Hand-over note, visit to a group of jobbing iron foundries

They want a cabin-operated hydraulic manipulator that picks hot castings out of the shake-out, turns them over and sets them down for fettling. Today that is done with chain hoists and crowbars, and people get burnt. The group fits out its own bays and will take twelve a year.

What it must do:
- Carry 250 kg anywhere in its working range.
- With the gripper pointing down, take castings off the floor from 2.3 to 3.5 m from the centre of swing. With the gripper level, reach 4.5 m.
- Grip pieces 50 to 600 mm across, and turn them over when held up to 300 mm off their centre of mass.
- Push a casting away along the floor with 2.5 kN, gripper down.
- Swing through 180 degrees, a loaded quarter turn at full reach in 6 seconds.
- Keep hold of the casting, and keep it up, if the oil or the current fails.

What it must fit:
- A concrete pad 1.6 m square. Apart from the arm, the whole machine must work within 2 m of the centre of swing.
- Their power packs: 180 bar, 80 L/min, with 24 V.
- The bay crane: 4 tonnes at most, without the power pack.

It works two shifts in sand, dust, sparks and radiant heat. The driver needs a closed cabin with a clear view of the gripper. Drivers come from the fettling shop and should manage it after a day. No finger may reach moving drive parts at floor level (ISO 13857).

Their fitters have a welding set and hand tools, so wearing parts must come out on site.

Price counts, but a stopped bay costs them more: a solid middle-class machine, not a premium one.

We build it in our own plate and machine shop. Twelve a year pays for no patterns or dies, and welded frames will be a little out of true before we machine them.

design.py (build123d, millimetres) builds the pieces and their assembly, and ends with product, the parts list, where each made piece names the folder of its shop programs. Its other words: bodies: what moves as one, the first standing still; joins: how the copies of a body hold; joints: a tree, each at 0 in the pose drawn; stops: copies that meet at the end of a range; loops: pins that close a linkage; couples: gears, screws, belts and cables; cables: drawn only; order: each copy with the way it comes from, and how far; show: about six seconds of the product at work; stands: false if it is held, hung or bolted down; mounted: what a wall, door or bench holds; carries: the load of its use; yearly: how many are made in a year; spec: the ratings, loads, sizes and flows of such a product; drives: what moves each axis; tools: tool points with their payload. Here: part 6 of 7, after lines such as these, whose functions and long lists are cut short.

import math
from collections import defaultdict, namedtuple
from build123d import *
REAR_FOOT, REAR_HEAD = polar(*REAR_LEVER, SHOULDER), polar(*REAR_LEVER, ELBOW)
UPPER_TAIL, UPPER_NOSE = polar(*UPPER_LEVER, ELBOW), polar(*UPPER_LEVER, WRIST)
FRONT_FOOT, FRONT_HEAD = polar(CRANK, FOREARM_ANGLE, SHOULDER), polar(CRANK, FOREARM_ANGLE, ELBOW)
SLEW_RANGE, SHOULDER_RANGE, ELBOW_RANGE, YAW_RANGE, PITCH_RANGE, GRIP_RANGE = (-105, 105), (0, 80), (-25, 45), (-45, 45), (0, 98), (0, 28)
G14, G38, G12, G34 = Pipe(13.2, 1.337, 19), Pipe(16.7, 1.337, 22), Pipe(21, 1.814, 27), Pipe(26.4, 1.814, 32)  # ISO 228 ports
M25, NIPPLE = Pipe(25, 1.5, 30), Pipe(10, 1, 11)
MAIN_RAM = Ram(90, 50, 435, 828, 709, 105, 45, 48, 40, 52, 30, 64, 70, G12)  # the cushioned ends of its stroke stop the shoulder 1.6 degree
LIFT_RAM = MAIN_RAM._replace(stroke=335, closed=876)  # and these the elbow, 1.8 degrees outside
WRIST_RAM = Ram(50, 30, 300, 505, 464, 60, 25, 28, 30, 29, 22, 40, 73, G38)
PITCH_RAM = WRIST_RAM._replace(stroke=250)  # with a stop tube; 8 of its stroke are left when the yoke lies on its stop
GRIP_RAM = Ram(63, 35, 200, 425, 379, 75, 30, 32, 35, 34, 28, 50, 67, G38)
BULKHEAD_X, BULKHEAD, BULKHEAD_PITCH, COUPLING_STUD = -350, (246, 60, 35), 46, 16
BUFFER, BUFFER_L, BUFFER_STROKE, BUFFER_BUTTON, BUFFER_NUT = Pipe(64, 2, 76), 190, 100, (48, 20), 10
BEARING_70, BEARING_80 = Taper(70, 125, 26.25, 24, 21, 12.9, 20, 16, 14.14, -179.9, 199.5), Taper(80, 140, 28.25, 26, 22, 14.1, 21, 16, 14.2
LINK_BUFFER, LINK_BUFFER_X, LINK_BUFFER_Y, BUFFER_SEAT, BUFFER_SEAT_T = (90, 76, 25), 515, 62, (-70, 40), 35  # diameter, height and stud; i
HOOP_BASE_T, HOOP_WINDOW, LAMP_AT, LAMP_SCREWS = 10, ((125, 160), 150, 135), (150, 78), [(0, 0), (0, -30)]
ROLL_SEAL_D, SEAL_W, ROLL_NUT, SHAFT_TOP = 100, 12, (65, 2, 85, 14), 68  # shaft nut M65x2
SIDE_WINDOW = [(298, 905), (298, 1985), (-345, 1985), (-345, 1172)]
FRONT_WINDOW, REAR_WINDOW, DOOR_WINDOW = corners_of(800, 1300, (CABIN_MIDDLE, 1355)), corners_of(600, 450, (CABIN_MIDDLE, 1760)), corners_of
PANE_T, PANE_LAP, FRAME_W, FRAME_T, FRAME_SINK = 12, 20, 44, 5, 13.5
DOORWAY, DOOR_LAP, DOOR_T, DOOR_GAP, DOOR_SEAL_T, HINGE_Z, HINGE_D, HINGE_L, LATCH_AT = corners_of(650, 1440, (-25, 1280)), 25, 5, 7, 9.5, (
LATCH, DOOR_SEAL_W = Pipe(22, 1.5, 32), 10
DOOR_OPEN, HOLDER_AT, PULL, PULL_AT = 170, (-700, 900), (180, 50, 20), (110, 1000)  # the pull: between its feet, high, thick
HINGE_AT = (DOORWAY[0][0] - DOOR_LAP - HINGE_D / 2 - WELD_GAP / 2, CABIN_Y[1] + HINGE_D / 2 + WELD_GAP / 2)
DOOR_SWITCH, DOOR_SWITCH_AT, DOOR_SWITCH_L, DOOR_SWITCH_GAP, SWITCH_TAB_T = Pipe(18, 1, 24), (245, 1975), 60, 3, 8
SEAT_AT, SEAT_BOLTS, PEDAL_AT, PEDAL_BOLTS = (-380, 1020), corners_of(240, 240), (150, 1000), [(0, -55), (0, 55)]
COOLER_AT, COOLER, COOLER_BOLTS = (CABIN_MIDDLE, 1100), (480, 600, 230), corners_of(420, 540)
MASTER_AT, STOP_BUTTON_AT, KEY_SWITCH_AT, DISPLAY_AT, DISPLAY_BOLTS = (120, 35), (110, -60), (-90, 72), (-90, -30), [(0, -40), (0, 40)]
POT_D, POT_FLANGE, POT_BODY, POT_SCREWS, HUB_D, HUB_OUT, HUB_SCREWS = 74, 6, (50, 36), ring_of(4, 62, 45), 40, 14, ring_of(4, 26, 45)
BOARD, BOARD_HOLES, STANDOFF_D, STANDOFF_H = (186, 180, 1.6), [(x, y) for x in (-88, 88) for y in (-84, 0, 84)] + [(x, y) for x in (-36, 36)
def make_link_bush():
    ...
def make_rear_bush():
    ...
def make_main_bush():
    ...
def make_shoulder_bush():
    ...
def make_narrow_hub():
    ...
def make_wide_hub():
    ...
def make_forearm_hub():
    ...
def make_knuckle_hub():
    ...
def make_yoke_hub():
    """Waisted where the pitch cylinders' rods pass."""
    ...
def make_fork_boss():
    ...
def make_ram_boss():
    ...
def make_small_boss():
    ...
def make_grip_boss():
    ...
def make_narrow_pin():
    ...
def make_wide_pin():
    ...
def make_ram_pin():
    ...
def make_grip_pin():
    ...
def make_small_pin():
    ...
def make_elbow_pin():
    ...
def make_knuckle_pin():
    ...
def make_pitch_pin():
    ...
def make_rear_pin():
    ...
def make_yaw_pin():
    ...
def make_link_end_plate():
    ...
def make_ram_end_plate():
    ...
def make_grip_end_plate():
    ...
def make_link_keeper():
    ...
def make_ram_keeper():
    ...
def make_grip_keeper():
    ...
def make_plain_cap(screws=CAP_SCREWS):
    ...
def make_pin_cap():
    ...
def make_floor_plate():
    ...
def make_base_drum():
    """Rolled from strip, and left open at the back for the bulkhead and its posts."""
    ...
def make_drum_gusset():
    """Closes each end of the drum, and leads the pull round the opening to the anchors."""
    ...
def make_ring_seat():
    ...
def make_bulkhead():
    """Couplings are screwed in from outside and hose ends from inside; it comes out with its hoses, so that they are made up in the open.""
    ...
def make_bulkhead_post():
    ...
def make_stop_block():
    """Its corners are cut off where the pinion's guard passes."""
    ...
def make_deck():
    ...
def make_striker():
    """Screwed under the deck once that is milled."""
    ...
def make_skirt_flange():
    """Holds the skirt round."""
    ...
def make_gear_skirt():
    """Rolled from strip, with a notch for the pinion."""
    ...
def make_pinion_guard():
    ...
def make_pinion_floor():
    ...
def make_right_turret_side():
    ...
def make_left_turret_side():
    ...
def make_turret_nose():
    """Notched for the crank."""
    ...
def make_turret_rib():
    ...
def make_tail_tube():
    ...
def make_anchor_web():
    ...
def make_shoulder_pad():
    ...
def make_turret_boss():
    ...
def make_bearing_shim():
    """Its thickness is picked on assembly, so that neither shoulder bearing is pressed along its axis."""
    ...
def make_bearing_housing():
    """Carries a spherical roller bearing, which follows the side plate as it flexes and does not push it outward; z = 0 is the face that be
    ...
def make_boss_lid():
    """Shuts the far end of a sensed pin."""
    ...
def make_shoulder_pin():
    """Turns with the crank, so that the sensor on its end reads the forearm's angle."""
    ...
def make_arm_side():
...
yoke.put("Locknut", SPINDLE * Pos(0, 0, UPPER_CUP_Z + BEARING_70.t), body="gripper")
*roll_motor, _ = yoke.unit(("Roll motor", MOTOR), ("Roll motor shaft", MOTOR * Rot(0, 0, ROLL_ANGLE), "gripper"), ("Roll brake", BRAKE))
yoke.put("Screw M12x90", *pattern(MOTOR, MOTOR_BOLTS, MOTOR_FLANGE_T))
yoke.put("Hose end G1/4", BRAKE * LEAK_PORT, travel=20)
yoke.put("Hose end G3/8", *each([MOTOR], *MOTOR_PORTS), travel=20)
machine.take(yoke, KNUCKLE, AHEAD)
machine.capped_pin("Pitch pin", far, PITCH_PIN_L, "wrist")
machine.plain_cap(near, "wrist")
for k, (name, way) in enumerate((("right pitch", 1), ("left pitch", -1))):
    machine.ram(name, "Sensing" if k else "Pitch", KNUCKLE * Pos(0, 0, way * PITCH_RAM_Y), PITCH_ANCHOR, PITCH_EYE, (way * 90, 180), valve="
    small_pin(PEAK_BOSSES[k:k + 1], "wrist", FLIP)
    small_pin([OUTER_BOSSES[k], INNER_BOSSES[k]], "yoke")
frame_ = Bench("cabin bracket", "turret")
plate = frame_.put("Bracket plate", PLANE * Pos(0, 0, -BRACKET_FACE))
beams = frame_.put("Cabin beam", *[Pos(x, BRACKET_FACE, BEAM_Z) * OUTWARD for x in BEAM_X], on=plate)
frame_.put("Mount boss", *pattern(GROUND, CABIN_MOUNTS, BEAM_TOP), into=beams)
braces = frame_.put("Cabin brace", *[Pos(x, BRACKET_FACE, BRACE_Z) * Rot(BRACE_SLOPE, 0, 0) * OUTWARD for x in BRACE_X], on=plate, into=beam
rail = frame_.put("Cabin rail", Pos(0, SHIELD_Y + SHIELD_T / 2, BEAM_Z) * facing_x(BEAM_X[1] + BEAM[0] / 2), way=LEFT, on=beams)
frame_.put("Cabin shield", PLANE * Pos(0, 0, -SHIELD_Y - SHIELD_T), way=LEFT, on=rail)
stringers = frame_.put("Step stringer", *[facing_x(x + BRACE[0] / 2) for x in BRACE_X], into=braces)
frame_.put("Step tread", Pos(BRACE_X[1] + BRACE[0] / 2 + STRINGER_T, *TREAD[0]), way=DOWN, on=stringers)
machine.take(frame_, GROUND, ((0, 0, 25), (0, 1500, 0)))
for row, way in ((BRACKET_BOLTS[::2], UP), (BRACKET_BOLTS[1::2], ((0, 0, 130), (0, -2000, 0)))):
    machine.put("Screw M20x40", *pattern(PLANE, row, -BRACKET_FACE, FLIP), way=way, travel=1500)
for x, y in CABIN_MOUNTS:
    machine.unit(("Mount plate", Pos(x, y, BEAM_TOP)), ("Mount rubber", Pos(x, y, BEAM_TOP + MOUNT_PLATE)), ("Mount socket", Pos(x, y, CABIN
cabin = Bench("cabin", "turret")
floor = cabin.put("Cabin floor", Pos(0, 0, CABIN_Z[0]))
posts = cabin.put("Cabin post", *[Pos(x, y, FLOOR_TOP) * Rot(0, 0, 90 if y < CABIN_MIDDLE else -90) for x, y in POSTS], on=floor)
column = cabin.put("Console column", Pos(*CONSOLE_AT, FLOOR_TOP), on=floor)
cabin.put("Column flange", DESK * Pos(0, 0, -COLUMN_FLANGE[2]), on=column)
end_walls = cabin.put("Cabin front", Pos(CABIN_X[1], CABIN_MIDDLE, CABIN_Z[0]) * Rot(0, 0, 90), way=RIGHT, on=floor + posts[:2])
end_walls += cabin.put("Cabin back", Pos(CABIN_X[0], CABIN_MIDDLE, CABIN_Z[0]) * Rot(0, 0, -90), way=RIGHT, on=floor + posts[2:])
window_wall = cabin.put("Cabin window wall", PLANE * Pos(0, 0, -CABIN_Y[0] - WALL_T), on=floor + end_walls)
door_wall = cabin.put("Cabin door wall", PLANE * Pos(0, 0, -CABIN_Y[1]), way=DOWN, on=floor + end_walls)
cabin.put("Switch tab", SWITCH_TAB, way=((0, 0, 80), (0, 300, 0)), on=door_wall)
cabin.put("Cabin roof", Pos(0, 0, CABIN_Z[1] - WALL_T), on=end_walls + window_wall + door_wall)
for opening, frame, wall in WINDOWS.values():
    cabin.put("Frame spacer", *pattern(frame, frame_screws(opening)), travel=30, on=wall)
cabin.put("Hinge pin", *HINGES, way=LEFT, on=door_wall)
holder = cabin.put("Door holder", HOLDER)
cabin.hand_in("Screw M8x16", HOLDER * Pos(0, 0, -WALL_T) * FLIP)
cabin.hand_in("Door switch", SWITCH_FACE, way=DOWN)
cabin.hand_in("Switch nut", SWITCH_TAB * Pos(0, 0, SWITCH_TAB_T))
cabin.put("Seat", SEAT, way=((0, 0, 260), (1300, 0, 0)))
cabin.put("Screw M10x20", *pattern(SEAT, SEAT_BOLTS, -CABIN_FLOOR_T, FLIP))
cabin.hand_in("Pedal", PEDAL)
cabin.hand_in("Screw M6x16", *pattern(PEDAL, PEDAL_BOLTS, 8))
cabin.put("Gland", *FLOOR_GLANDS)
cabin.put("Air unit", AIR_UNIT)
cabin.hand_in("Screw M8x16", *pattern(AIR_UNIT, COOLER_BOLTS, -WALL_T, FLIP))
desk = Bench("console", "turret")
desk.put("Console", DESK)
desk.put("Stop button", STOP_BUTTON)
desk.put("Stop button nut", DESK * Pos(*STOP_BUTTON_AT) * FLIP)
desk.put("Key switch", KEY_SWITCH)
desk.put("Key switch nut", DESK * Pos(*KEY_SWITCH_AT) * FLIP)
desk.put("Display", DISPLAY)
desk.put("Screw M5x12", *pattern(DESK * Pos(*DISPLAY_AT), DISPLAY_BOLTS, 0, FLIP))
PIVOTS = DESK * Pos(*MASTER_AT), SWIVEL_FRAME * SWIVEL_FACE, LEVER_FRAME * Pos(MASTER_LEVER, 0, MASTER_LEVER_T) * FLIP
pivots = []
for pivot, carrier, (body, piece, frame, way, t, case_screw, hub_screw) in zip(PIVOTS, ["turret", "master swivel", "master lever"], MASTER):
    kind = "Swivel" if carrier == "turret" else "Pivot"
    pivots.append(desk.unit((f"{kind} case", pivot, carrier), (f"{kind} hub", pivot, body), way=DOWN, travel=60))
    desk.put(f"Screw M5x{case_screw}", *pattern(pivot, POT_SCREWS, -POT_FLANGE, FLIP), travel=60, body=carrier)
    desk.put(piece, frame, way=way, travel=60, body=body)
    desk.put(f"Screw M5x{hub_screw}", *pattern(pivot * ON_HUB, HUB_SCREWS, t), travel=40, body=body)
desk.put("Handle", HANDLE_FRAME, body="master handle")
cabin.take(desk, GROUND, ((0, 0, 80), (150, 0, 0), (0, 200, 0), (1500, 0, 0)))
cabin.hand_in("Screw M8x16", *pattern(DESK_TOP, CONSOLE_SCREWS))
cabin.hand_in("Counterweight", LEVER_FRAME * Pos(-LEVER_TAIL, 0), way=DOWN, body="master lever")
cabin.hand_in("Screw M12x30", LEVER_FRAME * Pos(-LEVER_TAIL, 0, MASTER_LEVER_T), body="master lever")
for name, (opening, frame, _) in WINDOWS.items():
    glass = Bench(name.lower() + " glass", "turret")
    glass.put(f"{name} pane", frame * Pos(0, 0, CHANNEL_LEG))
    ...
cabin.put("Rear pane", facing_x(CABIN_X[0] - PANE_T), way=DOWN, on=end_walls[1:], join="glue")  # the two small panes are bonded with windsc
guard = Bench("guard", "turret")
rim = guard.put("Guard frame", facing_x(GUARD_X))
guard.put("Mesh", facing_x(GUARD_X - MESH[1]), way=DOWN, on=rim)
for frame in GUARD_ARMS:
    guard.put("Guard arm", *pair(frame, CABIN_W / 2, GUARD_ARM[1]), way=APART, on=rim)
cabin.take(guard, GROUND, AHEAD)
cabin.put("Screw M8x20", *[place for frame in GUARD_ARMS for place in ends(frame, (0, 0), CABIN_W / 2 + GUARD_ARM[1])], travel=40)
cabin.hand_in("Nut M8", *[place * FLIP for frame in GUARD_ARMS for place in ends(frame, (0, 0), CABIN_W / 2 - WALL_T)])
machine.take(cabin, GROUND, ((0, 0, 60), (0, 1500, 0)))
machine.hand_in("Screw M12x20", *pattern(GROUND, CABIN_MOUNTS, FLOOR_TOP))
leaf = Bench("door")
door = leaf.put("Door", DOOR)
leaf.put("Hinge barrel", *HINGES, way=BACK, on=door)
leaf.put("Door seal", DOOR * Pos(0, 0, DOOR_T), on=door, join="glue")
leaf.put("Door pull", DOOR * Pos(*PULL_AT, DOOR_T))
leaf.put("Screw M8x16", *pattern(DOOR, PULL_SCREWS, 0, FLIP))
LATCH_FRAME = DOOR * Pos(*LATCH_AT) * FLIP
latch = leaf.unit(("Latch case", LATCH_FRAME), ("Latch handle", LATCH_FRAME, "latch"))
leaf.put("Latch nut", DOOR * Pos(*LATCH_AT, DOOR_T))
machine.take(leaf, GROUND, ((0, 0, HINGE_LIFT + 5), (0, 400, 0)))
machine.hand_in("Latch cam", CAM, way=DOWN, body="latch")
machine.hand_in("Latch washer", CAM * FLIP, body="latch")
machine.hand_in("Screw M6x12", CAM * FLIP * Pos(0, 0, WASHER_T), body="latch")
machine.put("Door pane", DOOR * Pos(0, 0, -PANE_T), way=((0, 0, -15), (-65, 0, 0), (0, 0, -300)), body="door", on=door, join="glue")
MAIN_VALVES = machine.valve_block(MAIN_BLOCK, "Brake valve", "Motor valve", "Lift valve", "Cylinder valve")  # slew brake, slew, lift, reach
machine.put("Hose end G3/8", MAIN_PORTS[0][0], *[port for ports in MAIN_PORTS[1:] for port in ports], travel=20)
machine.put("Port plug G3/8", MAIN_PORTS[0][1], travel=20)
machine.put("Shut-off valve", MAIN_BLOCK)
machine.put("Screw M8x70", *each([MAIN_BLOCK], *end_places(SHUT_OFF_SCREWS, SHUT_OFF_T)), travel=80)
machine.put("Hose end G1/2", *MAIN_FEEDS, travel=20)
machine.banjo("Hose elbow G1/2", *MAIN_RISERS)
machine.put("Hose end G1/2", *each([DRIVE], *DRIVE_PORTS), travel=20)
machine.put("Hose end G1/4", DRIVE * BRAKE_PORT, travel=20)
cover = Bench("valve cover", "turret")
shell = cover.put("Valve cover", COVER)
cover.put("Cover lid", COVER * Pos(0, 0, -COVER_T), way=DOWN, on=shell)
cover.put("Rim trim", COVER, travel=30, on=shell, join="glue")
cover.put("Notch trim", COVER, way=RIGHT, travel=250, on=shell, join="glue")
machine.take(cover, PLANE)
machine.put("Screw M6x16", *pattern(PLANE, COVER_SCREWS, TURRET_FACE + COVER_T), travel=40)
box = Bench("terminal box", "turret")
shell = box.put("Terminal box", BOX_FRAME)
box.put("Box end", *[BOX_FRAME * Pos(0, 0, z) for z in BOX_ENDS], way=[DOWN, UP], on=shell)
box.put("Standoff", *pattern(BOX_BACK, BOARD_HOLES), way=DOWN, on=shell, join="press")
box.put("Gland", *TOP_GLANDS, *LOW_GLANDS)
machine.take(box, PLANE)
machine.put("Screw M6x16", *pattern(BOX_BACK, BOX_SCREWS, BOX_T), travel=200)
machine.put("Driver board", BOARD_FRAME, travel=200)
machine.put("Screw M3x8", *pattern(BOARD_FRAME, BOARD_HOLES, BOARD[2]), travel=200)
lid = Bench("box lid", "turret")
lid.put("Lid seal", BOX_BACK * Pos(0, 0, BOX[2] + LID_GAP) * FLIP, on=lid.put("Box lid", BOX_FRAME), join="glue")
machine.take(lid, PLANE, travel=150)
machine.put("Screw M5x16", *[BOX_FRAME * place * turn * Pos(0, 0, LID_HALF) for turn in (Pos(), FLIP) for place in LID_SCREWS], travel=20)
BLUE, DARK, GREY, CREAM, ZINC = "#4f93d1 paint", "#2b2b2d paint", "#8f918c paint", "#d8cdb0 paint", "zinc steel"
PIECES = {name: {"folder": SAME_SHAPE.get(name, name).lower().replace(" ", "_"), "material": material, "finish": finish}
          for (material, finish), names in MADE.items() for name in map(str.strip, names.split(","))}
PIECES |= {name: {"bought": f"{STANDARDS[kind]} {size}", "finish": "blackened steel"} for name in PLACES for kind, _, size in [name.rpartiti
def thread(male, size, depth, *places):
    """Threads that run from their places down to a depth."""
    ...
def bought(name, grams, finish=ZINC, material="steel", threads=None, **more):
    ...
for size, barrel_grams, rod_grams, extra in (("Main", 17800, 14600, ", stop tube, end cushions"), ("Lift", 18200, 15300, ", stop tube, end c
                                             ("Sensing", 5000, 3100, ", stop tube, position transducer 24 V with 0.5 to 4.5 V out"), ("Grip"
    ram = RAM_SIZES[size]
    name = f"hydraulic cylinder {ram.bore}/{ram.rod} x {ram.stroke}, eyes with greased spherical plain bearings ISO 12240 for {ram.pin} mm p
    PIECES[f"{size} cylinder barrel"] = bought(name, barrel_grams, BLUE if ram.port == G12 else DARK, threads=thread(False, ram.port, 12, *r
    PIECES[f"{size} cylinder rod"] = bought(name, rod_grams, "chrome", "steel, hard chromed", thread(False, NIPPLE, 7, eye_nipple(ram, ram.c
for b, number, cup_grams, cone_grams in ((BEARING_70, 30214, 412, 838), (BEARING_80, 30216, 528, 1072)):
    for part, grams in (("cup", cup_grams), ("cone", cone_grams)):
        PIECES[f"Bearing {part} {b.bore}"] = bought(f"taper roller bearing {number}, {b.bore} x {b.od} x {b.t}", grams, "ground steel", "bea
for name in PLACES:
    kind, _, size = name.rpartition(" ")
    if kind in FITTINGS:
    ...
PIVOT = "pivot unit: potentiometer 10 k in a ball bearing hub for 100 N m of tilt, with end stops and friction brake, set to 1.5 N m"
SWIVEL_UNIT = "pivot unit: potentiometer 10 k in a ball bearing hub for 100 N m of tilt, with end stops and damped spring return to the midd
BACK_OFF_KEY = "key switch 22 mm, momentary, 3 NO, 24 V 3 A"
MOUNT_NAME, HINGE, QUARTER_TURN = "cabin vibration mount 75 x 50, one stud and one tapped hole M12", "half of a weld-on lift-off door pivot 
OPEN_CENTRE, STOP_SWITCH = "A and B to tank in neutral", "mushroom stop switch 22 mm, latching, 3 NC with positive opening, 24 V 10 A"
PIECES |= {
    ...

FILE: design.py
    "Grease block": bought("grease nipple block, four points M10x1, outlets for 5 mm line", 480, threads=thread(False, NIPPLE, 8, *GREASE_INLETS)),
    "Cushion": bought("polyurethane spring ring 63 x 35 x 28, 90 Shore A, squeezed to 25", 70, "black rubber", "rubber"),
    "Lock nut M20": bought("all-metal prevailing torque nut ISO 7042 M20", 72, threads=thread(False, 20, NUTS[20][1], Pos(0, 0, NUTS[20][1]))),
    "Hose grommet": bought("split rubber grommet for a 34 mm hole in 20 mm plate, bore 18", 22, "black rubber", "rubber EPDM"),
    "Deck plug": bought("ribbed rubber plug for a 40 mm hole", 28, "black rubber", "rubber NBR"),
    "Rim trim": bought("rubber U-strip 6 x 10 for 2 mm sheet, 1050 long", 55, "black rubber", "rubber EPDM"),
    "Notch trim": bought("rubber U-strip 6 x 10 for 2 mm sheet, 490 long", 26, "black rubber", "rubber EPDM"),
    "Stop buffer": bought("hydraulic shock absorber M64x2, stroke 100, 4500 J a stroke", 3700, "blackened steel", threads=thread(True, BUFFER, BUFFER_L)),
    "Buffer nut": bought("slotted lock ring M64x2, 76 x 10", 100, "blackened steel", threads=thread(False, BUFFER, BUFFER_NUT, Pos(0, 0, BUFFER_NUT))),
    "Link buffer": bought("elastomer profile buffer 90 x 76 with steel stud M16, stroke 36, 1100 J and 60 kN at its end", 560, "black plastic", "TPE", thread(True, 16, LINK_BUFFER[2])),
    "Mount plate": bought(MOUNT_NAME, 134, material="zinc steel", threads=thread(True, 12, MOUNT_STUD)),
    "Mount socket": bought(MOUNT_NAME, 112, material="zinc steel", threads=thread(False, 12, MOUNT_NUT[1] - 2)),
    "Mount rubber": bought(MOUNT_NAME, 218, "black rubber", "rubber, 55 shore a"),
    "Oil coupling": bought("flat-face quick coupling ISO 16028 size 19, socket half, stud G3/4, 250 bar", 420, threads=thread(True, G34, COUPLING_STUD)),
    "Tank coupling": bought("flat-face quick coupling ISO 16028 size 19, plug half, stud G3/4, 250 bar", 320, threads=thread(True, G34, COUPLING_STUD)),
    "Leak coupling": bought("flat-face quick coupling, male stud G1/4", 150, threads=thread(True, G14, COUPLING_STUD)),
    "Supply socket": bought("circular supply socket M25, four poles, 24 V 25 A, IP67", 160, "nickel-plated", "brass", thread(True, M25, COUPLING_STUD)),
    "Shut-off valve": bought("inlet block with O-ring face and spring-closed shut-off and bleed poppet, 100 L/min, solenoid 24 V 1.2 A, hand override", 4200, DARK, threads=thread(False, G12, 16, *SHUT_OFF_PORTS)),
    **{piece: bought(f"proportional directional valve ISO 4401-03 with pressure compensator and hand override, {centre}, {flow}, two solenoids 24 V 20 ohm, fully open at 0.8 A", 2100, DARK, "cast iron")
       for piece, centre, flow in (("Cylinder valve", OPEN_CENTRE, "65 L/min to the piston and 45 to the rod side"), ("Lift valve", OPEN_CENTRE, "32 L/min to the piston and 22 to the rod side"),
                                   ("Wrist valve", OPEN_CENTRE, "32 L/min"), ("Roll valve", OPEN_CENTRE, "8 L/min"), ("Motor valve", "closed centre", "35 L/min"))},
    "Grip valve": bought("proportional directional valve ISO 4401-03, pressure-control spool, A and B to tank in neutral, two solenoids 24 V 20 ohm, fully open at 0.8 A", 2100, DARK, "cast iron"),
    "Brake valve": bought("4/2 directional valve ISO 4401-03, spring return, A to tank at rest, one solenoid 24 V 1.2 A", 1600, DARK, "cast iron"),
    "Junction box": bought("M12 distribution box, 8 ports, 24 V 10 A, IP67", 240, "black plastic", "PA6"),
    "Angle sensor": bought("magnetic angle sensor 24 V, 0.5 to 4.5 V out, M12 plug, IP69K", 480, DARK, "aluminium"),
    "Magnet": bought("sensor magnet, magnetised across, in a non-magnetic holder 16 x 6", 8, "nickel-plated", "brass"),
    "Work lamp": bought("LED work lamp 24 V 18 W, IP67", 620, DARK, "aluminium", thread(False, 8, 14, *pattern(GROUND, LAMP_SCREWS, 0, FLIP))),
    "Gland": {"bought": "GLAND M16"},
    "Standoff": {"bought": f"STANDOFF M3x{STANDOFF_H}"},
    "Pivot case": bought(PIVOT, 210, DARK, "aluminium"),
    "Pivot hub": bought(PIVOT, 300, "ground steel", "stainless steel 303", thread(False, 5, 11, *pattern(GROUND, HUB_SCREWS, HUB_OUT))),
    "Swivel case": bought(SWIVEL_UNIT, 210, DARK, "aluminium"),
    "Swivel hub": bought(SWIVEL_UNIT, 300, "ground steel", "stainless steel 303", thread(False, 5, 11, *pattern(GROUND, HUB_SCREWS, HUB_OUT))),
    "Handle": bought("control grip with four proportional Hall rockers, spring-centred, 5 V, each 0.5 to 4.5 V on a core of its own", 220, "black plastic", "PA6", thread(True, 10, 16)),
    "Stop button": bought(STOP_SWITCH, 56, "red plastic", "PA6", thread(True, (22, 1.5), 13)),
    "Stop button nut": bought(STOP_SWITCH, 4, "grey plastic", "PA6", thread(False, (22, 1.5), 6, Pos(0, 0, 6))),
    "Key switch": bought(BACK_OFF_KEY, 70, "black plastic", "PA6", thread(True, (22, 1.5), 13)),
    "Key switch nut": bought(BACK_OFF_KEY, 4, "grey plastic", "PA6", thread(False, (22, 1.5), 6, Pos(0, 0, 6))),
    "Display": bought("operator display 24 V 4 W with eight analogue inputs that are checked for broken and shorted leads, 5 V out, RS-485, grip pressure setting", 600, "black plastic", "ABS", thread(False, 5, 12, *pattern(GROUND, DISPLAY_BOLTS, 0, FLIP))),
    "Pedal": bought("enabling foot switch, momentary, two channels, 24 V 5 A, IP65", 650, DARK, "aluminium"),
    "Seat": bought("operator's suspension seat with base", 28000, "black plastic", "steel with upholstery", thread(False, 10, 20, *pattern(GROUND, SEAT_BOLTS, 0, FLIP))),
    "Air unit": bought("cabin air unit with fan and dust filter, 24 V 70 W", 19000, GREY, threads=thread(False, 8, 18, *pattern(GROUND, COOLER_BOLTS, 0, FLIP))),
    "Mesh": bought("welded wire mesh 50 x 50 x 4", 5000, GREY, "mild steel S235"),
    "Hinge pin": bought("lower " + HINGE, 148, GREY, "mild steel S235"),
    "Hinge barrel": bought("upper " + HINGE, 82, GREY, "mild steel S235"),
    "Latch case": bought(QUARTER_TURN, 45, "chrome", threads=thread(True, LATCH, 14)),
    "Latch handle": bought(QUARTER_TURN, 260, DARK, threads=thread(False, 6, 18, Pos(0, 0, CAM_Z - CAM_T + 0.3) * FLIP)),
    "Latch nut": bought("hex lock nut M22x1.5, 27 across flats, 4 high", 8, threads=thread(False, LATCH, THIN_NUT, Pos(0, 0, THIN_NUT))),
    "Latch washer": bought("large or penny washer ISO7093 M6, 18 x 1.6, zinc steel", 2.8),
    "Door switch": bought("inductive safety switch M18x1, 24 V, two channels with inputs for series wiring, 8 mm range", 60, "nickel-plated", "brass", thread(True, DOOR_SWITCH, DOOR_SWITCH_L)),
    "Link switch": bought("inductive safety switch M18x1, 24 V, two short-circuit-proof outputs, 8 mm range", 60, "nickel-plated", "brass", thread(True, DOOR_SWITCH, DOOR_SWITCH_L)),

    "Door pull": bought("bow handle 20 x 180, tapped M8", 230, DARK, "aluminium", thread(False, 8, 14, *pattern(GROUND, [(-PULL[0] / 2, 0), (PULL[0] / 2, 0)], 0, FLIP))),
    "Door holder": bought("door stop with rubber-faced holding magnet 150 N on a swivel head, tapped M8", 380, threads=thread(False, 8, 16, FLIP)),
    "Side gasket": bought("rubber glazing channel with sealing lips for 12 mm glass, 3400 long", 1000, "black rubber", "rubber EPDM"),
    "Front gasket": bought("rubber glazing channel with sealing lips for 12 mm glass, 4400 long", 1300, "black rubber", "rubber EPDM"),
    "Switch nut": bought("hex lock nut M18x1, 24 across flats, 4 high", 8, "nickel-plated", "brass", thread(False, DOOR_SWITCH, THIN_NUT, Pos(0, 0, THIN_NUT))),
    "Latch cam": bought("latch cam with lead-in wings and cranked inside lever 110, 9 mm square", 300),
}
for name, opening in (("Side", SIDE_WINDOW), ("Front", FRONT_WINDOW), ("Rear", REAR_WINDOW), ("Door", DOOR_WINDOW)):
    PIECES[f"{name} pane"] = {"bought": f"laminated safety glass {PANE_T} mm, cut for the {name.lower()} window", "material": "glass", "finish": "clear"}


def hinge(name, on, moves, frame, axis=UP, **more):
    return {"name": name, "type": "hinge", "on": on, "moves": moves, "at": point(frame), "axis": direction(frame, axis), **more}


def loop(a, b, frame, axis=UP):
    return {"between": [a, b], "at": point(frame), "axis": direction(frame, axis)}


# The controller also keeps the fingers above the floor, and the sum of shoulder and elbow between -7 and 100, at 6 degrees a second over the last 10 degrees. Ranges can't say so
# The link switch cuts all drives at -8.5 and 102. Past it the forearm's buffers work from -9 to -13, and the crank meets its stops at 109; the links would meet at -14 and 111.
# The master arm's swivel springs back to its middle and sets the slew's speed, not its place: none within 2 degrees, and rising with the square of its angle from there.
# It holds the slew's energy to 1.5 kJ (45 degrees a second folded, 22 at full reach), which the drive stops within 8 degrees, and slows it to 7 degrees a second before each end.
JOINTS = [
    hinge("slew", "base", "turret", RING, range=SLEW_RANGE),
    hinge("pinion", "turret", "pinion", DRIVE),
    hinge("shoulder", "turret", "lower arm", ARM, DOWN, range=SHOULDER_RANGE),
    hinge("crank", "turret", "crank", ARM),
    hinge("rear link", "turret", "rear link", REAR, DOWN),
    hinge("front link", "crank", "front link", FRONT),
    hinge("elbow bracket", "lower arm", "elbow bracket", BRACKET),
    hinge("elbow", "elbow bracket", "forearm", FORE, range=ELBOW_RANGE, after={"shoulder": 40}),
    hinge("upper link", "elbow bracket", "upper link", UPPER),
    hinge("knuckle", "forearm", "knuckle", KNUCKLE),
    hinge("yaw", "knuckle", "wrist", YAW, range=YAW_RANGE),
    hinge("pitch", "wrist", "yoke", YOKE, range=PITCH_RANGE),
    hinge("roll", "yoke", "gripper", ROLL),
    hinge("grip", "gripper", "right jaw", JAWS["right jaw"], range=GRIP_RANGE),
    hinge("left jaw", "gripper", "left jaw", JAWS["left jaw"]),
    hinge("timing link", "left jaw", "timing link", TIMING),
    hinge("latch", "door", "latch", LATCH_FRAME, range=(0, 90), holds_by=latch),
    hinge("door", "turret", "door", Pos(*HINGE_AT, HINGE_Z[0]), range=(0, DOOR_OPEN), after={"latch": 90}, lifts_off=True),
    hinge("master swivel", "turret", "master swivel", PIVOTS[0], range=(-30, 30), holds_by="hand"),
    hinge("master lever", "master swivel", "master lever", PIVOTS[1], DOWN, range=(-15, 30), holds_by=pivots[1]),
    hinge("master handle", "master lever", "master handle", PIVOTS[2], DOWN, range=(-30, 30), holds_by=pivots[2]),
]
LOOPS = [loop("rear link", "elbow bracket", side(REAR_HEAD)), loop("front link", "forearm", side(FRONT_HEAD)), loop("upper link", "knuckle", side(UPPER_NOSE)),
         loop("timing link", "right jaw", GRIP * Pos(*RIGHT_TIMING))]
for name, anchor, driven in (("lift", "turret", "crank"), ("reach", "turret", "lower arm"), ("yaw", "knuckle", "wrist"), ("right pitch", "wrist", "yoke"), ("left pitch", "wrist", "yoke"), ("grip", "right jaw", "left jaw")):
    ram, place, length = RAMS[name][:3]
    JOINTS.append(hinge(f"{name} barrel", anchor, f"{name} barrel", place, LEFT))
    JOINTS.append(hinge(f"{name} rod", f"{name} barrel", f"{name} rod", place * Pos(length, 0), AHEAD, type="slide", range=(round(ram.closed - length, 1), round(ram.closed + ram.stroke - length, 1))))
    LOOPS.append(loop(f"{name} rod", driven, place * Pos(length, 0), LEFT))

SHOWN = "slew", "shoulder", "elbow", "yaw", "pitch", "roll", "grip", "master swivel", "master lever", "master handle"
CYCLE = [(0, 25, 5, 0, 0, 45, 16, 0, 3, 11, 1), (0, 25, -8, 0, 0, 45, 16, 0, -5, 11, 0.8), (0, 25, -8, 0, 0, 45, 4, 0, -5, 11, 0.8), (0, 20, 25, 0, 80, 45, 4, 0, 16, 9, 1.9),
         (-30, 20, 25, -15, 80, 135, 4, -22, 16, 9, 1.3), (-60, 20, 25, -30, 80, 225, 4, 0, 16, 9, 1.3), (-60, 45, 10, -30, 30, 225, 4, 0, 6, 19, 1.2), (-60, 45, 10, -30, 30, 225, 16, 0, 6, 19, 0.8)]

if __name__ == "__main__":
    assembly = Compound(children=[
        *[place * piece for piece in [make_floor_plate()] for place in PLACES["Floor plate"]],  # Floor plate
        *[place * piece for piece in [make_base_drum()] for place in PLACES["Base drum"]],  # Base drum
        *[place * piece for piece in [make_drum_gusset()] for place in PLACES["Drum gusset"]],  # Drum gusset
        *[place * piece for piece in [make_bulkhead_post()] for place in PLACES["Bulkhead post"]],  # Bulkhead post
        *[place * piece for piece in [make_ring_seat()] for place in PLACES["Ring seat"]],  # Ring seat
        *[place * piece for piece in [make_stop_block()] for place in PLACES["Stop block"]],  # Stop block
        *[place * piece for piece in [make_stop_buffer()] for place in PLACES["Stop buffer"]],  # Stop buffer
        *[place * piece for piece in [make_buffer_nut()] for place in PLACES["Buffer nut"]],  # Buffer nut
        *[place * piece for piece in [make_bulkhead()] for place in PLACES["Bulkhead"]],  # Bulkhead
        *[place * piece for piece in [make_bulkhead_coupling(G14)] for place in PLACES["Leak coupling"]],  # Leak coupling
        *[place * piece for piece in [make_hose_end(G14)] for place in PLACES["Hose end G1/4"]],  # Hose end G1/4
        *[place * piece for piece in [make_bulkhead_coupling(M25)] for place in PLACES["Supply socket"]],  # Supply socket
        *[place * piece for piece in [make_bulkhead_coupling(G34)] for place in PLACES["Oil coupling"]],  # Oil coupling
        *[place * piece for piece in [make_tank_coupling()] for place in PLACES["Tank coupling"]],  # Tank coupling
        *[place * piece for piece in [make_check_valve(G34)] for place in PLACES["Check valve G3/4"]],  # Check valve G3/4
        *[place * piece for piece in [make_hose_end(G34)] for place in PLACES["Hose end G3/4"]],  # Hose end G3/4
        *[place * piece for piece in [make_cap_screw(10, 55)] for place in PLACES["Screw M10x55"]],  # Screw M10x55
        *[place * piece for piece in [make_toothed_ring()] for place in PLACES["Toothed ring"]],  # Toothed ring
        *[place * piece for piece in [make_inner_ring()] for place in PLACES["Inner ring"]],  # Inner ring
        *[place * piece for piece in [make_cap_screw(16, 60)] for place in PLACES["Screw M16x60"]],  # Screw M16x60
        *[place * piece for piece in [make_deck()] for place in PLACES["Deck"]],  # Deck
        *[place * piece for piece in [make_striker()] for place in PLACES["Striker"]],  # Striker
        *[place * piece for piece in [make_cap_screw(20, 50)] for place in PLACES["Screw M20x50"]],  # Screw M20x50
        *[place * piece for piece in [make_skirt_flange()] for place in PLACES["Skirt flange"]],  # Skirt flange
        *[place * piece for piece in [make_gear_skirt()] for place in PLACES["Gear skirt"]],  # Gear skirt
        *[place * piece for piece in [make_pinion_guard()] for place in PLACES["Pinion guard"]],  # Pinion guard
        *[place * piece for piece in [make_pinion_floor()] for place in PLACES["Pinion floor"]],  # Pinion floor
        *[place * piece for piece in [make_deck_plug()] for place in PLACES["Deck plug"]],  # Deck plug
        *[place * piece for piece in [make_tail_tube()] for place in PLACES["Tail tube"]],  # Tail tube
        *[place * piece for piece in [make_anchor_web()] for place in PLACES["Anchor web"]],  # Anchor web
        *[place * piece for piece in [make_ram_boss()] for place in PLACES["Ram boss"]],  # Ram boss
        *[place * piece for piece in [make_left_turret_side()] for place in PLACES["Left turret side"]],  # Left turret side
        *[place * piece for piece in [make_right_turret_side()] for place in PLACES["Right turret side"]],  # Right turret side
        *[place * piece for piece in [make_turret_rib()] for place in PLACES["Turret rib"]],  # Turret rib
        *[place * piece for piece in [make_turret_nose()] for place in PLACES["Turret nose"]],  # Turret nose
        *[place * piece for piece in [make_shoulder_pad()] for place in PLACES["Shoulder pad"]],  # Shoulder pad
        *[place * piece for piece in [make_turret_boss()] for place in PLACES["Turret boss"]],  # Turret boss
        *[place * piece for piece in [make_dowel()] for place in PLACES["Dowel"]],  # Dowel
        *[place * piece for piece in [make_grease_nipple()] for place in PLACES["Grease nipple"]],  # Grease nipple
        *[place * piece for piece in [make_slew_drive()] for place in PLACES["Slew drive"]],  # Slew drive
        *[place * piece for piece in [make_pinion()] for place in PLACES["Pinion"]],  # Pinion
        *[place * piece for piece in [make_cap_screw(12, 40)] for place in PLACES["Screw M12x40"]],  # Screw M12x40
        *[place * piece for piece in [make_crank_hub()] for place in PLACES["Crank hub"]],  # Crank hub
        *[place * piece for piece in [make_crank_plate()] for place in PLACES["Crank plate"]],  # Crank plate
        *[place * piece for piece in [make_fork_boss()] for place in PLACES["Fork boss"]],  # Fork boss
        *[place * piece for piece in [make_arm_side()] for place in PLACES["Arm side"]],  # Arm side
        *[place * piece for piece in [make_arm_front()] for place in PLACES["Arm front"]],  # Arm front
        *[place * piece for piece in [make_arm_back()] for place in PLACES["Arm back"]],  # Arm back
        *[place * piece for piece in [make_arm_foot_wall()] for place in PLACES["Arm foot wall"]],  # Arm foot wall
        *[place * piece for piece in [make_arm_head_wall()] for place in PLACES["Arm head wall"]],  # Arm head wall
        *[place * piece for piece in [make_reach_lug()] for place in PLACES["Reach lug"]],  # Reach lug
        *[place * piece for piece in [make_head_fork()] for place in PLACES["Head fork"]],  # Head fork
        *[place * piece for piece in [make_tapped_head_fork()] for place in PLACES["Tapped head fork"]],  # Tapped head fork
        *[place * piece for piece in [make_head_boss()] for place in PLACES["Head boss"]],  # Head boss
        *[place * piece for piece in [make_foot_fork()] for place in PLACES["Foot fork"]],  # Foot fork
        *[place * piece for piece in [make_foot_boss()] for place in PLACES["Foot boss"]],  # Foot boss
        *[place * piece for piece in [make_crank_stop()] for place in PLACES["Crank stop"]],  # Crank stop
        *[place * piece for piece in [make_buffer_seat()] for place in PLACES["Buffer seat"]],  # Buffer seat
        *[place * piece for piece in [make_link_buffer()] for place in PLACES["Link buffer"]],  # Link buffer
        *[place * piece for piece in [make_main_bush()] for place in PLACES["Main bush"]],  # Main bush
        *[place * piece for piece in [make_shoulder_bush()] for place in PLACES["Shoulder bush"]],  # Shoulder bush
        *[place * piece for piece in [make_barrel(LIFT_RAM)] for place in PLACES["Lift cylinder barrel"]],  # Lift cylinder barrel
        *[place * piece for piece in [make_rod(LIFT_RAM)] for place in PLACES["Lift cylinder rod"]],  # Lift cylinder rod
        *[place * piece for piece in [make_holding_valve(G12)] for place in PLACES["Holding valve G1/2"]],  # Holding valve G1/2
        *[place * piece for piece in [make_ram_pin()] for place in PLACES["Ram pin"]],  # Ram pin
        *[place * piece for piece in [make_ram_keeper()] for place in PLACES["Ram keeper"]],  # Ram keeper
        *[place * piece for piece in [make_cap_screw(10, 25)] for place in PLACES["Screw M10x25"]],  # Screw M10x25
        *[place * piece for piece in [make_cap_screw(6, 16)] for place in PLACES["Screw M6x16"]],  # Screw M6x16
        *[place * piece for piece in [make_ram_end_plate()] for place in PLACES["Ram end plate"]],  # Ram end plate
        *[place * piece for piece in [make_cap_screw(12, 25)] for place in PLACES["Screw M12x25"]],  # Screw M12x25
        *[place * piece for piece in [make_barrel(MAIN_RAM)] for place in PLACES["Main cylinder barrel"]],  # Main cylinder barrel
        *[place * piece for piece in [make_rod(MAIN_RAM)] for place in PLACES["Main cylinder rod"]],  # Main cylinder rod
        *[place * piece for piece in [make_shoulder_pin()] for place in PLACES["Shoulder pin"]],  # Shoulder pin
        *[place * piece for piece in [make_set_screw(16, 25)] for place in PLACES["Set screw M16x25"]],  # Set screw M16x25
        *[place * piece for piece in [make_bearing_shim()] for place in PLACES["Bearing shim"]],  # Bearing shim
        *[place * piece for piece in [make_bearing_housing()] for place in PLACES["Bearing housing"]],  # Bearing housing
        *[place * piece for piece in [make_shoulder_bearing_outer()] for place in PLACES["Shoulder bearing outer"]],  # Shoulder bearing outer
        *[place * piece for piece in [make_shoulder_bearing_inner()] for place in PLACES["Shoulder bearing inner"]],  # Shoulder bearing inner
        *[place * piece for piece in [make_cap_screw(12, 35)] for place in PLACES["Screw M12x35"]],  # Screw M12x35
        *[place * piece for piece in [make_magnet()] for place in PLACES["Magnet"]],  # Magnet
        *[place * piece for piece in [make_angle_sensor()] for place in PLACES["Angle sensor"]],  # Angle sensor
        *[place * piece for piece in [make_boss_lid()] for place in PLACES["Boss lid"]],  # Boss lid
        *[place * piece for piece in [make_forearm_side()] for place in PLACES["Forearm side"]],  # Forearm side
        *[place * piece for piece in [make_rear_baffle()] for place in PLACES["Rear baffle"]],  # Rear baffle
        *[place * piece for piece in [make_front_baffle()] for place in PLACES["Front baffle"]],  # Front baffle
        *[place * piece for piece in [make_buffer_baffle()] for place in PLACES["Buffer baffle"]],  # Buffer baffle
        *[place * piece for piece in [make_forearm_top()] for place in PLACES["Forearm top"]],  # Forearm top
        *[place * piece for piece in [make_forearm_bottom()] for place in PLACES["Forearm bottom"]],  # Forearm bottom
        *[place * piece for piece in [make_tapped_tip_fork()] for place in PLACES["Tapped tip fork"]],  # Tapped tip fork
        *[place * piece for piece in [make_forearm_hub()] for place in PLACES["Forearm hub"]],  # Forearm hub
        *[place * piece for piece in [make_wide_hub()] for place in PLACES["Wide hub"]],  # Wide hub
        *[place * piece for piece in [make_lifting_eye()] for place in PLACES["Lifting eye"]],  # Lifting eye
        *[place * piece for piece in [make_limit_vane()] for place in PLACES["Limit vane"]],  # Limit vane
        *[place * piece for piece in [make_link_bush()] for place in PLACES["Link bush"]],  # Link bush
        *[place * piece for piece in [make_grease_union()] for place in PLACES["Grease union"]],  # Grease union
        *[place * piece for piece in [make_door_switch()] for place in PLACES["Link switch"]],  # Link switch
        *[place * piece for piece in [make_switch_nut()] for place in PLACES["Switch nut"]],  # Switch nut
        *[place * piece for piece in [make_elbow_tube()] for place in PLACES["Elbow tube"]],  # Elbow tube
        *[place * piece for piece in [make_upper_lug()] for place in PLACES["Upper lug"]],  # Upper lug
        *[place * piece for piece in [make_rear_lug()] for place in PLACES["Rear lug"]],  # Rear lug
        *[place * piece for piece in [make_narrow_hub()] for place in PLACES["Narrow hub"]],  # Narrow hub
        *[place * piece for piece in [make_blind_elbow_cheek()] for place in PLACES["Blind elbow cheek"]],  # Blind elbow cheek
        *[place * piece for piece in [make_open_elbow_cheek()] for place in PLACES["Open elbow cheek"]],  # Open elbow cheek
        *[place * piece for piece in [make_elbow_boss()] for place in PLACES["Elbow boss"]],  # Elbow boss
        *[place * piece for piece in [make_elbow_pin()] for place in PLACES["Elbow pin"]],  # Elbow pin
        *[place * piece for piece in [make_pin_cap()] for place in PLACES["Pin cap"]],  # Pin cap
        *[place * piece for piece in [make_sunk_screw(10, 25)] for place in PLACES["Sunk screw M10x25"]],  # Sunk screw M10x25
        *[place * piece for piece in [make_rear_cross_plate()] for place in PLACES["Rear cross plate"]],  # Rear cross plate
        *[place * piece for piece in [make_rear_foot_bar()] for place in PLACES["Rear foot bar"]],  # Rear foot bar
        *[place * piece for piece in [make_rear_head_bar()] for place in PLACES["Rear head bar"]],  # Rear head bar
        *[place * piece for piece in [make_rear_boss()] for place in PLACES["Rear boss"]],  # Rear boss
        *[place * piece for piece in [make_rear_bush()] for place in PLACES["Rear bush"]],  # Rear bush
        *[place * piece for piece in [make_grease_relief()] for place in PLACES["Grease relief"]],  # Grease relief
        *[place * piece for piece in [make_hose_arm()] for place in PLACES["Hose arm"]],  # Hose arm
        *[place * piece for piece in [make_hose_grommet()] for place in PLACES["Hose grommet"]],  # Hose grommet
        *[place * piece for piece in [make_rear_pin()] for place in PLACES["Rear pin"]],  # Rear pin
        *[place * piece for piece in [make_set_screw(12, 20)] for place in PLACES["Set screw M12x20"]],  # Set screw M12x20
        *[place * piece for piece in [make_narrow_pin()] for place in PLACES["Narrow pin"]],  # Narrow pin
        *[place * piece for piece in [make_link_keeper()] for place in PLACES["Link keeper"]],  # Link keeper
        *[place * piece for piece in [make_link_end_plate()] for place in PLACES["Link end plate"]],  # Link end plate
        *[place * piece for piece in [make_cap_screw(16, 35)] for place in PLACES["Screw M16x35"]],  # Screw M16x35
        *[place * piece for piece in [make_front_tube()] for place in PLACES["Front tube"]],  # Front tube
        *[place * piece for piece in [make_front_cheek()] for place in PLACES["Front cheek"]],  # Front cheek
        *[place * piece for piece in [make_front_cross_plate()] for place in PLACES["Front cross plate"]],  # Front cross plate
        *[place * piece for piece in [make_front_bar()] for place in PLACES["Front bar"]],  # Front bar
        *[place * piece for piece in [make_grease_elbow()] for place in PLACES["Grease elbow"]],  # Grease elbow
        *[place * piece for piece in [make_grease_block()] for place in PLACES["Grease block"]],  # Grease block
        *[place * piece for piece in [make_cap_screw(6, 30)] for place in PLACES["Screw M6x30"]],  # Screw M6x30
        *[place * piece for piece in [make_wide_pin()] for place in PLACES["Wide pin"]],  # Wide pin
        *[place * piece for piece in [make_knuckle_wall()] for place in PLACES["Knuckle wall"]],  # Knuckle wall
        *[place * piece for piece in [make_knuckle_deck()] for place in PLACES["Knuckle deck"]],  # Knuckle deck
        *[place * piece for piece in [make_yaw_hub()] for place in PLACES["Yaw hub"]],  # Yaw hub
        *[place * piece for piece in [make_nose_plate()] for place in PLACES["Nose plate"]],  # Nose plate
        *[place * piece for piece in [make_knuckle_side()] for place in PLACES["Knuckle side"]],  # Knuckle side
        *[place * piece for piece in [make_knuckle_hub()] for place in PLACES["Knuckle hub"]],  # Knuckle hub
        *[place * piece for piece in [make_yaw_anchor()] for place in PLACES["Yaw anchor"]],  # Yaw anchor
        *[place * piece for piece in [make_small_boss()] for place in PLACES["Small boss"]],  # Small boss
        *[place * piece for piece in [make_knuckle_pin()] for place in PLACES["Knuckle pin"]],  # Knuckle pin
        *[place * piece for piece in [make_upper_tube()] for place in PLACES["Upper tube"]],  # Upper tube
        *[place * piece for piece in [make_tail_cheek()] for place in PLACES["Tail cheek"]],  # Tail cheek
        *[place * piece for piece in [make_nose_cheek()] for place in PLACES["Nose cheek"]],  # Nose cheek
        *[place * piece for piece in [make_cheek_pad()] for place in PLACES["Cheek pad"]],  # Cheek pad
        *[place * piece for piece in [make_cap_screw(12, 20)] for place in PLACES["Screw M12x20"]],  # Screw M12x20
        *[place * piece for piece in [make_saddle()] for place in PLACES["Saddle"]],  # Saddle
        *[place * piece for piece in [make_valve_shelf()] for place in PLACES["Valve shelf"]],  # Valve shelf
        *[place * piece for piece in [make_hoop_post()] for place in PLACES["Hoop post"]],  # Hoop post
        *[place * piece for piece in [make_hoop_base()] for place in PLACES["Hoop base"]],  # Hoop base
        *[place * piece for piece in [make_hoop_guard()] for place in PLACES["Hoop guard"]],  # Hoop guard
        *[place * piece for piece in [make_hoop_side()] for place in PLACES["Hoop side"]],  # Hoop side
        *[place * piece for piece in [make_hoop_pad()] for place in PLACES["Hoop pad"]],  # Hoop pad
        *[place * piece for piece in [make_work_lamp()] for place in PLACES["Work lamp"]],  # Work lamp
        *[place * piece for piece in [make_cap_screw(8, 20)] for place in PLACES["Screw M8x20"]],  # Screw M8x20
        *[place * piece for piece in [make_manifold()] for place in PLACES["Manifold"]],  # Manifold
        *[place * piece for piece in [make_cap_screw(10, 110)] for place in PLACES["Screw M10x110"]],  # Screw M10x110
        *[place * piece for piece in [make_valve()] for place in PLACES["Grip valve"]],  # Grip valve
        *[place * piece for piece in [make_valve()] for place in PLACES["Roll valve"]],  # Roll valve
        *[place * piece for piece in [make_valve()] for place in PLACES["Wrist valve"]],  # Wrist valve
        *[place * piece for piece in [make_cap_screw(5, 50)] for place in PLACES["Screw M5x50"]],  # Screw M5x50
        *[place * piece for piece in [make_hose_end(G38)] for place in PLACES["Hose end G3/8"]],  # Hose end G3/8
        *[place * piece for piece in [make_hose_tee(G38)] for place in PLACES["Hose tee G3/8"]],  # Hose tee G3/8
        *[place * piece for piece in [make_banjo_bolt(G38)] for place in PLACES["Banjo bolt G3/8"]],  # Banjo bolt G3/8
        *[place * piece for piece in [make_hose_end(G12)] for place in PLACES["Hose end G1/2"]],  # Hose end G1/2
        *[place * piece for piece in [make_port_plug(G12)] for place in PLACES["Port plug G1/2"]],  # Port plug G1/2
        *[place * piece for piece in [make_junction_box()] for place in PLACES["Junction box"]],  # Junction box
        *[place * piece for piece in [make_lower_ear()] for place in PLACES["Lower ear"]],  # Lower ear
        *[place * piece for piece in [make_wrist_back()] for place in PLACES["Wrist back"]],  # Wrist back
        *[place * piece for piece in [make_upper_ear()] for place in PLACES["Upper ear"]],  # Upper ear
        *[place * piece for piece in [make_ear_boss()] for place in PLACES["Ear boss"]],  # Ear boss
        *[place * piece for piece in [make_sensor_guard()] for place in PLACES["Sensor guard"]],  # Sensor guard
        *[place * piece for piece in [make_peak_lug()] for place in PLACES["Peak lug"]],  # Peak lug
        *[place * piece for piece in [make_wrist_side()] for place in PLACES["Wrist side"]],  # Wrist side
        *[place * piece for piece in [make_wrist_floor()] for place in PLACES["Wrist floor"]],  # Wrist floor
        *[place * piece for piece in [make_pitch_stop()] for place in PLACES["Pitch stop"]],  # Pitch stop
        *[place * piece for piece in [make_hose_guide()] for place in PLACES["Hose guide"]],  # Hose guide
        *[place * piece for piece in [make_pitch_boss()] for place in PLACES["Pitch boss"]],  # Pitch boss
        *[place * piece for piece in [make_ear_pad()] for place in PLACES["Ear pad"]],  # Ear pad
        *[place * piece for piece in [make_rubbing_pad()] for place in PLACES["Rubbing pad"]],  # Rubbing pad
        *[place * piece for piece in [make_peak_doubler()] for place in PLACES["Peak doubler"]],  # Peak doubler
        *[place * piece for piece in [make_peak_boss()] for place in PLACES["Peak boss"]],  # Peak boss
        *[place * piece for piece in [make_yaw_horn()] for place in PLACES["Yaw horn"]],  # Yaw horn
        *[place * piece for piece in [make_yaw_pin()] for place in PLACES["Yaw pin"]],  # Yaw pin
        *[place * piece for piece in [make_barrel(WRIST_RAM)] for place in PLACES["Yaw cylinder barrel"]],  # Yaw cylinder barrel
        *[place * piece for piece in [make_rod(WRIST_RAM)] for place in PLACES["Yaw cylinder rod"]],  # Yaw cylinder rod
        *[place * piece for piece in [make_holding_valve(G38)] for place in PLACES["Holding valve G3/8"]],  # Holding valve G3/8
        *[place * piece for piece in [make_small_pin()] for place in PLACES["Small pin"]],  # Small pin
        *[place * piece for piece in [make_set_screw(8, 12)] for place in PLACES["Set screw M8x12"]],  # Set screw M8x12
        *[place * piece for piece in [make_gripper_top()] for place in PLACES["Gripper top"]],  # Gripper top
        *[place * piece for piece in [make_gripper_cheek()] for place in PLACES["Gripper cheek"]],  # Gripper cheek
        *[place * piece for piece in [make_wear_strip()] for place in PLACES["Wear strip"]],  # Wear strip
        *[place * piece for piece in [make_gripper_tie()] for place in PLACES["Gripper tie"]],  # Gripper tie
        *[place * piece for piece in [make_jaw_boss()] for place in PLACES["Jaw boss"]],  # Jaw boss
        *[place * piece for piece in [make_cushion()] for place in PLACES["Cushion"]],  # Cushion
        *[place * piece for piece in [make_cushion_stud()] for place in PLACES["Cushion stud"]],  # Cushion stud
        *[place * piece for piece in [make_barrel(GRIP_RAM)] for place in PLACES["Grip cylinder barrel"]],  # Grip cylinder barrel
        *[place * piece for piece in [make_rod(GRIP_RAM)] for place in PLACES["Grip cylinder rod"]],  # Grip cylinder rod
        *[place * piece for piece in [make_narrow_hub()] for place in PLACES["Jaw hub"]],  # Jaw hub
        *[place * piece for piece in [make_jaw_lever()] for place in PLACES["Jaw lever"]],  # Jaw lever
        *[place * piece for piece in [make_grip_boss()] for place in PLACES["Grip boss"]],  # Grip boss
        *[place * piece for piece in [make_finger()] for place in PLACES["Finger"]],  # Finger
        *[place * piece for piece in [make_finger_pad()] for place in PLACES["Finger pad"]],  # Finger pad
        *[place * piece for piece in [make_finger_tip()] for place in PLACES["Finger tip"]],  # Finger tip
        *[place * piece for piece in [make_finger_shim()] for place in PLACES["Finger shim"]],  # Finger shim
        *[place * piece for piece in [make_cap_screw(20, 150)] for place in PLACES["Screw M20x150"]],  # Screw M20x150
        *[place * piece for piece in [make_nut(20)] for place in PLACES["Lock nut M20"]],  # Lock nut M20
        *[place * piece for piece in [make_timing_link()] for place in PLACES["Timing link"]],  # Timing link
        *[place * piece for piece in [make_wrapped_bush()] for place in PLACES["Wrapped bush"]],  # Wrapped bush
        *[place * piece for piece in [make_grip_pin()] for place in PLACES["Grip pin"]],  # Grip pin
        *[place * piece for piece in [make_grip_keeper()] for place in PLACES["Grip keeper"]],  # Grip keeper
        *[place * piece for piece in [make_grip_end_plate()] for place in PLACES["Grip end plate"]],  # Grip end plate
        *[place * piece for piece in [make_link_keeper()] for place in PLACES["Jaw keeper"]],  # Jaw keeper
        *[place * piece for piece in [make_link_end_plate()] for place in PLACES["Jaw end plate"]],  # Jaw end plate
        *[place * piece for piece in [make_roll_shaft()] for place in PLACES["Roll shaft"]],  # Roll shaft
        *[place * piece for piece in [make_roll_flange()] for place in PLACES["Roll flange"]],  # Roll flange
        *[place * piece for piece in [make_hex_bolt(20, 70)] for place in PLACES["Bolt M20x70"]],  # Bolt M20x70
        *[place * piece for piece in [make_yoke_hub()] for place in PLACES["Yoke hub"]],  # Yoke hub
        *[place * piece for piece in [make_yoke_rib()] for place in PLACES["Yoke rib"]],  # Yoke rib
        *[place * piece for piece in [make_small_boss()] for place in PLACES["Yoke boss"]],  # Yoke boss
        *[place * piece for piece in [make_yoke_web()] for place in PLACES["Yoke web"]],  # Yoke web
        *[place * piece for piece in [make_yoke_cheek()] for place in PLACES["Yoke cheek"]],  # Yoke cheek
        *[place * piece for piece in [make_yoke_pad()] for place in PLACES["Yoke pad"]],  # Yoke pad
        *[place * piece for piece in [make_yoke_gusset()] for place in PLACES["Yoke gusset"]],  # Yoke gusset
        *[place * piece for piece in [make_roll_housing()] for place in PLACES["Roll housing"]],  # Roll housing
        *[place * piece for piece in [make_hose_elbow(G14)] for place in PLACES["Hose elbow G1/4"]],  # Hose elbow G1/4
        *[place * piece for piece in [make_banjo_bolt(G14)] for place in PLACES["Banjo bolt G1/4"]],  # Banjo bolt G1/4
        *[place * piece for piece in [make_taper_plug()] for place in PLACES["Taper plug"]],  # Taper plug
        *[place * piece for piece in [make_rotary_seal()] for place in PLACES["Rotary seal"]],  # Rotary seal
        *[place * piece for piece in [make_bearing_cup(BEARING_80)] for place in PLACES["Bearing cup 80"]],  # Bearing cup 80
        *[place * piece for piece in [make_bearing_cone(BEARING_80)] for place in PLACES["Bearing cone 80"]],  # Bearing cone 80
        *[place * piece for piece in [make_lip_seal(ROLL_SEAL_D, BEARING_80.od)] for place in PLACES["Roll seal"]],  # Roll seal
        *[place * piece for piece in [make_bearing_cup(BEARING_70)] for place in PLACES["Bearing cup 70"]],  # Bearing cup 70
        *[place * piece for piece in [make_bearing_cone(BEARING_70)] for place in PLACES["Bearing cone 70"]],  # Bearing cone 70
        *[place * piece for piece in [make_locknut()] for place in PLACES["Locknut"]],  # Locknut
        *[place * piece for piece in [make_roll_motor()] for place in PLACES["Roll motor"]],  # Roll motor
        *[place * piece for piece in [make_roll_motor_shaft()] for place in PLACES["Roll motor shaft"]],  # Roll motor shaft
        *[place * piece for piece in [make_roll_brake()] for place in PLACES["Roll brake"]],  # Roll brake
        *[place * piece for piece in [make_cap_screw(12, 90)] for place in PLACES["Screw M12x90"]],  # Screw M12x90
        *[place * piece for piece in [make_pitch_pin()] for place in PLACES["Pitch pin"]],  # Pitch pin
        *[place * piece for piece in [make_plain_cap()] for place in PLACES["Plain cap"]],  # Plain cap
        *[place * piece for piece in [make_barrel(PITCH_RAM)] for place in PLACES["Pitch cylinder barrel"]],  # Pitch cylinder barrel
        *[place * piece for piece in [make_rod(PITCH_RAM)] for place in PLACES["Pitch cylinder rod"]],  # Pitch cylinder rod
        *[place * piece for piece in [make_branch_valve(G38)] for place in PLACES["Branch valve G3/8"]],  # Branch valve G3/8
        *[place * piece for piece in [make_sensing_barrel()] for place in PLACES["Sensing cylinder barrel"]],  # Sensing cylinder barrel
        *[place * piece for piece in [make_rod(PITCH_RAM)] for place in PLACES["Sensing cylinder rod"]],  # Sensing cylinder rod
        *[place * piece for piece in [make_bracket_plate()] for place in PLACES["Bracket plate"]],  # Bracket plate
        *[place * piece for piece in [make_cabin_beam()] for place in PLACES["Cabin beam"]],  # Cabin beam
        *[place * piece for piece in [make_mount_boss()] for place in PLACES["Mount boss"]],  # Mount boss
        *[place * piece for piece in [make_cabin_brace()] for place in PLACES["Cabin brace"]],  # Cabin brace
        *[place * piece for piece in [make_cabin_rail()] for place in PLACES["Cabin rail"]],  # Cabin rail
        *[place * piece for piece in [make_cabin_shield()] for place in PLACES["Cabin shield"]],  # Cabin shield

        *[place * piece for piece in [make_step_stringer()] for place in PLACES["Step stringer"]],  # Step stringer
        *[place * piece for piece in [make_step_tread()] for place in PLACES["Step tread"]],  # Step tread
        *[place * piece for piece in [make_cap_screw(20, 40)] for place in PLACES["Screw M20x40"]],  # Screw M20x40
        *[place * piece for piece in [make_mount_plate()] for place in PLACES["Mount plate"]],  # Mount plate
        *[place * piece for piece in [make_mount_rubber()] for place in PLACES["Mount rubber"]],  # Mount rubber
        *[place * piece for piece in [make_mount_socket()] for place in PLACES["Mount socket"]],  # Mount socket
        *[place * piece for piece in [make_cabin_floor()] for place in PLACES["Cabin floor"]],  # Cabin floor
        *[place * piece for piece in [make_cabin_post()] for place in PLACES["Cabin post"]],  # Cabin post
        *[place * piece for piece in [make_console_column()] for place in PLACES["Console column"]],  # Console column
        *[place * piece for piece in [make_column_flange()] for place in PLACES["Column flange"]],  # Column flange
        *[place * piece for piece in [make_cabin_front()] for place in PLACES["Cabin front"]],  # Cabin front
        *[place * piece for piece in [make_cabin_back()] for place in PLACES["Cabin back"]],  # Cabin back
        *[place * piece for piece in [make_cabin_window_wall()] for place in PLACES["Cabin window wall"]],  # Cabin window wall
        *[place * piece for piece in [make_cabin_door_wall()] for place in PLACES["Cabin door wall"]],  # Cabin door wall
        *[place * piece for piece in [make_switch_tab()] for place in PLACES["Switch tab"]],  # Switch tab
        *[place * piece for piece in [make_cabin_roof()] for place in PLACES["Cabin roof"]],  # Cabin roof
        *[place * piece for piece in [make_frame_spacer()] for place in PLACES["Frame spacer"]],  # Frame spacer
        *[place * piece for piece in [make_hinge_pin()] for place in PLACES["Hinge pin"]],  # Hinge pin
        *[place * piece for piece in [make_door_holder()] for place in PLACES["Door holder"]],  # Door holder
        *[place * piece for piece in [make_cap_screw(8, 16)] for place in PLACES["Screw M8x16"]],  # Screw M8x16
        *[place * piece for piece in [make_door_switch()] for place in PLACES["Door switch"]],  # Door switch
        *[place * piece for piece in [make_seat()] for place in PLACES["Seat"]],  # Seat
        *[place * piece for piece in [make_cap_screw(10, 20)] for place in PLACES["Screw M10x20"]],  # Screw M10x20
        *[place * piece for piece in [make_pedal()] for place in PLACES["Pedal"]],  # Pedal
        *[place * piece for piece in [make_gland()] for place in PLACES["Gland"]],  # Gland
        *[place * piece for piece in [make_air_unit()] for place in PLACES["Air unit"]],  # Air unit
        *[place * piece for piece in [make_console()] for place in PLACES["Console"]],  # Console
        *[place * piece for piece in [make_stop_button()] for place in PLACES["Stop button"]],  # Stop button
        *[place * piece for piece in [make_stop_button_nut()] for place in PLACES["Stop button nut"]],  # Stop button nut
        *[place * piece for piece in [make_key_switch()] for place in PLACES["Key switch"]],  # Key switch
        *[place * piece for piece in [make_stop_button_nut()] for place in PLACES["Key switch nut"]],  # Key switch nut
        *[place * piece for piece in [make_pivot_case()] for place in PLACES["Swivel case"]],  # Swivel case
        *[place * piece for piece in [make_pivot_hub()] for place in PLACES["Swivel hub"]],  # Swivel hub
        *[place * piece for piece in [make_display()] for place in PLACES["Display"]],  # Display
        *[place * piece for piece in [make_cap_screw(5, 12)] for place in PLACES["Screw M5x12"]],  # Screw M5x12
        *[place * piece for piece in [make_pivot_case()] for place in PLACES["Pivot case"]],  # Pivot case
        *[place * piece for piece in [make_pivot_hub()] for place in PLACES["Pivot hub"]],  # Pivot hub
        *[place * piece for piece in [make_master_swivel()] for place in PLACES["Master swivel"]],  # Master swivel
        *[place * piece for piece in [make_cap_screw(5, 16)] for place in PLACES["Screw M5x16"]],  # Screw M5x16
        *[place * piece for piece in [make_master_lever()] for place in PLACES["Master lever"]],  # Master lever
        *[place * piece for piece in [make_cap_screw(5, 20)] for place in PLACES["Screw M5x20"]],  # Screw M5x20
        *[place * piece for piece in [make_handle_block()] for place in PLACES["Handle block"]],  # Handle block
        *[place * piece for piece in [make_cap_screw(5, 30)] for place in PLACES["Screw M5x30"]],  # Screw M5x30
        *[place * piece for piece in [make_handle()] for place in PLACES["Handle"]],  # Handle
        *[place * piece for piece in [make_counterweight()] for place in PLACES["Counterweight"]],  # Counterweight
        *[place * piece for piece in [make_cap_screw(12, 30)] for place in PLACES["Screw M12x30"]],  # Screw M12x30
        *[place * piece for piece in [make_pane(SIDE_WINDOW)] for place in PLACES["Side pane"]],  # Side pane
        *[place * piece for piece in [make_channel(SIDE_WINDOW)] for place in PLACES["Side gasket"]],  # Side gasket
        *[place * piece for piece in [make_side_frame()] for place in PLACES["Side frame"]],  # Side frame
        *[place * piece for piece in [make_sunk_screw(6, 16)] for place in PLACES["Sunk screw M6x16"]],  # Sunk screw M6x16
        *[place * piece for piece in [make_pane(FRONT_WINDOW)] for place in PLACES["Front pane"]],  # Front pane
        *[place * piece for piece in [make_channel(FRONT_WINDOW)] for place in PLACES["Front gasket"]],  # Front gasket
        *[place * piece for piece in [make_front_frame()] for place in PLACES["Front frame"]],  # Front frame
        *[place * piece for piece in [make_pane(REAR_WINDOW)] for place in PLACES["Rear pane"]],  # Rear pane
        *[place * piece for piece in [make_guard_frame()] for place in PLACES["Guard frame"]],  # Guard frame
        *[place * piece for piece in [make_mesh()] for place in PLACES["Mesh"]],  # Mesh
        *[place * piece for piece in [make_guard_arm()] for place in PLACES["Guard arm"]],  # Guard arm
        *[place * piece for piece in [make_nut(8)] for place in PLACES["Nut M8"]],  # Nut M8
        *[place * piece for piece in [make_door()] for place in PLACES["Door"]],  # Door
        *[place * piece for piece in [make_hinge_barrel()] for place in PLACES["Hinge barrel"]],  # Hinge barrel
        *[place * piece for piece in [make_door_seal()] for place in PLACES["Door seal"]],  # Door seal
        *[place * piece for piece in [make_pane(DOOR_WINDOW)] for place in PLACES["Door pane"]],  # Door pane
        *[place * piece for piece in [make_door_pull()] for place in PLACES["Door pull"]],  # Door pull
        *[place * piece for piece in [make_latch_case()] for place in PLACES["Latch case"]],  # Latch case
        *[place * piece for piece in [make_latch_handle()] for place in PLACES["Latch handle"]],  # Latch handle
        *[place * piece for piece in [make_latch_nut()] for place in PLACES["Latch nut"]],  # Latch nut
        *[place * piece for piece in [make_latch_cam()] for place in PLACES["Latch cam"]],  # Latch cam
        *[place * piece for piece in [make_latch_washer()] for place in PLACES["Latch washer"]],  # Latch washer
        *[place * piece for piece in [make_cap_screw(6, 12)] for place in PLACES["Screw M6x12"]],  # Screw M6x12
        *[place * piece for piece in [make_valve(1)] for place in PLACES["Brake valve"]],  # Brake valve
        *[place * piece for piece in [make_valve()] for place in PLACES["Motor valve"]],  # Motor valve
        *[place * piece for piece in [make_valve()] for place in PLACES["Lift valve"]],  # Lift valve
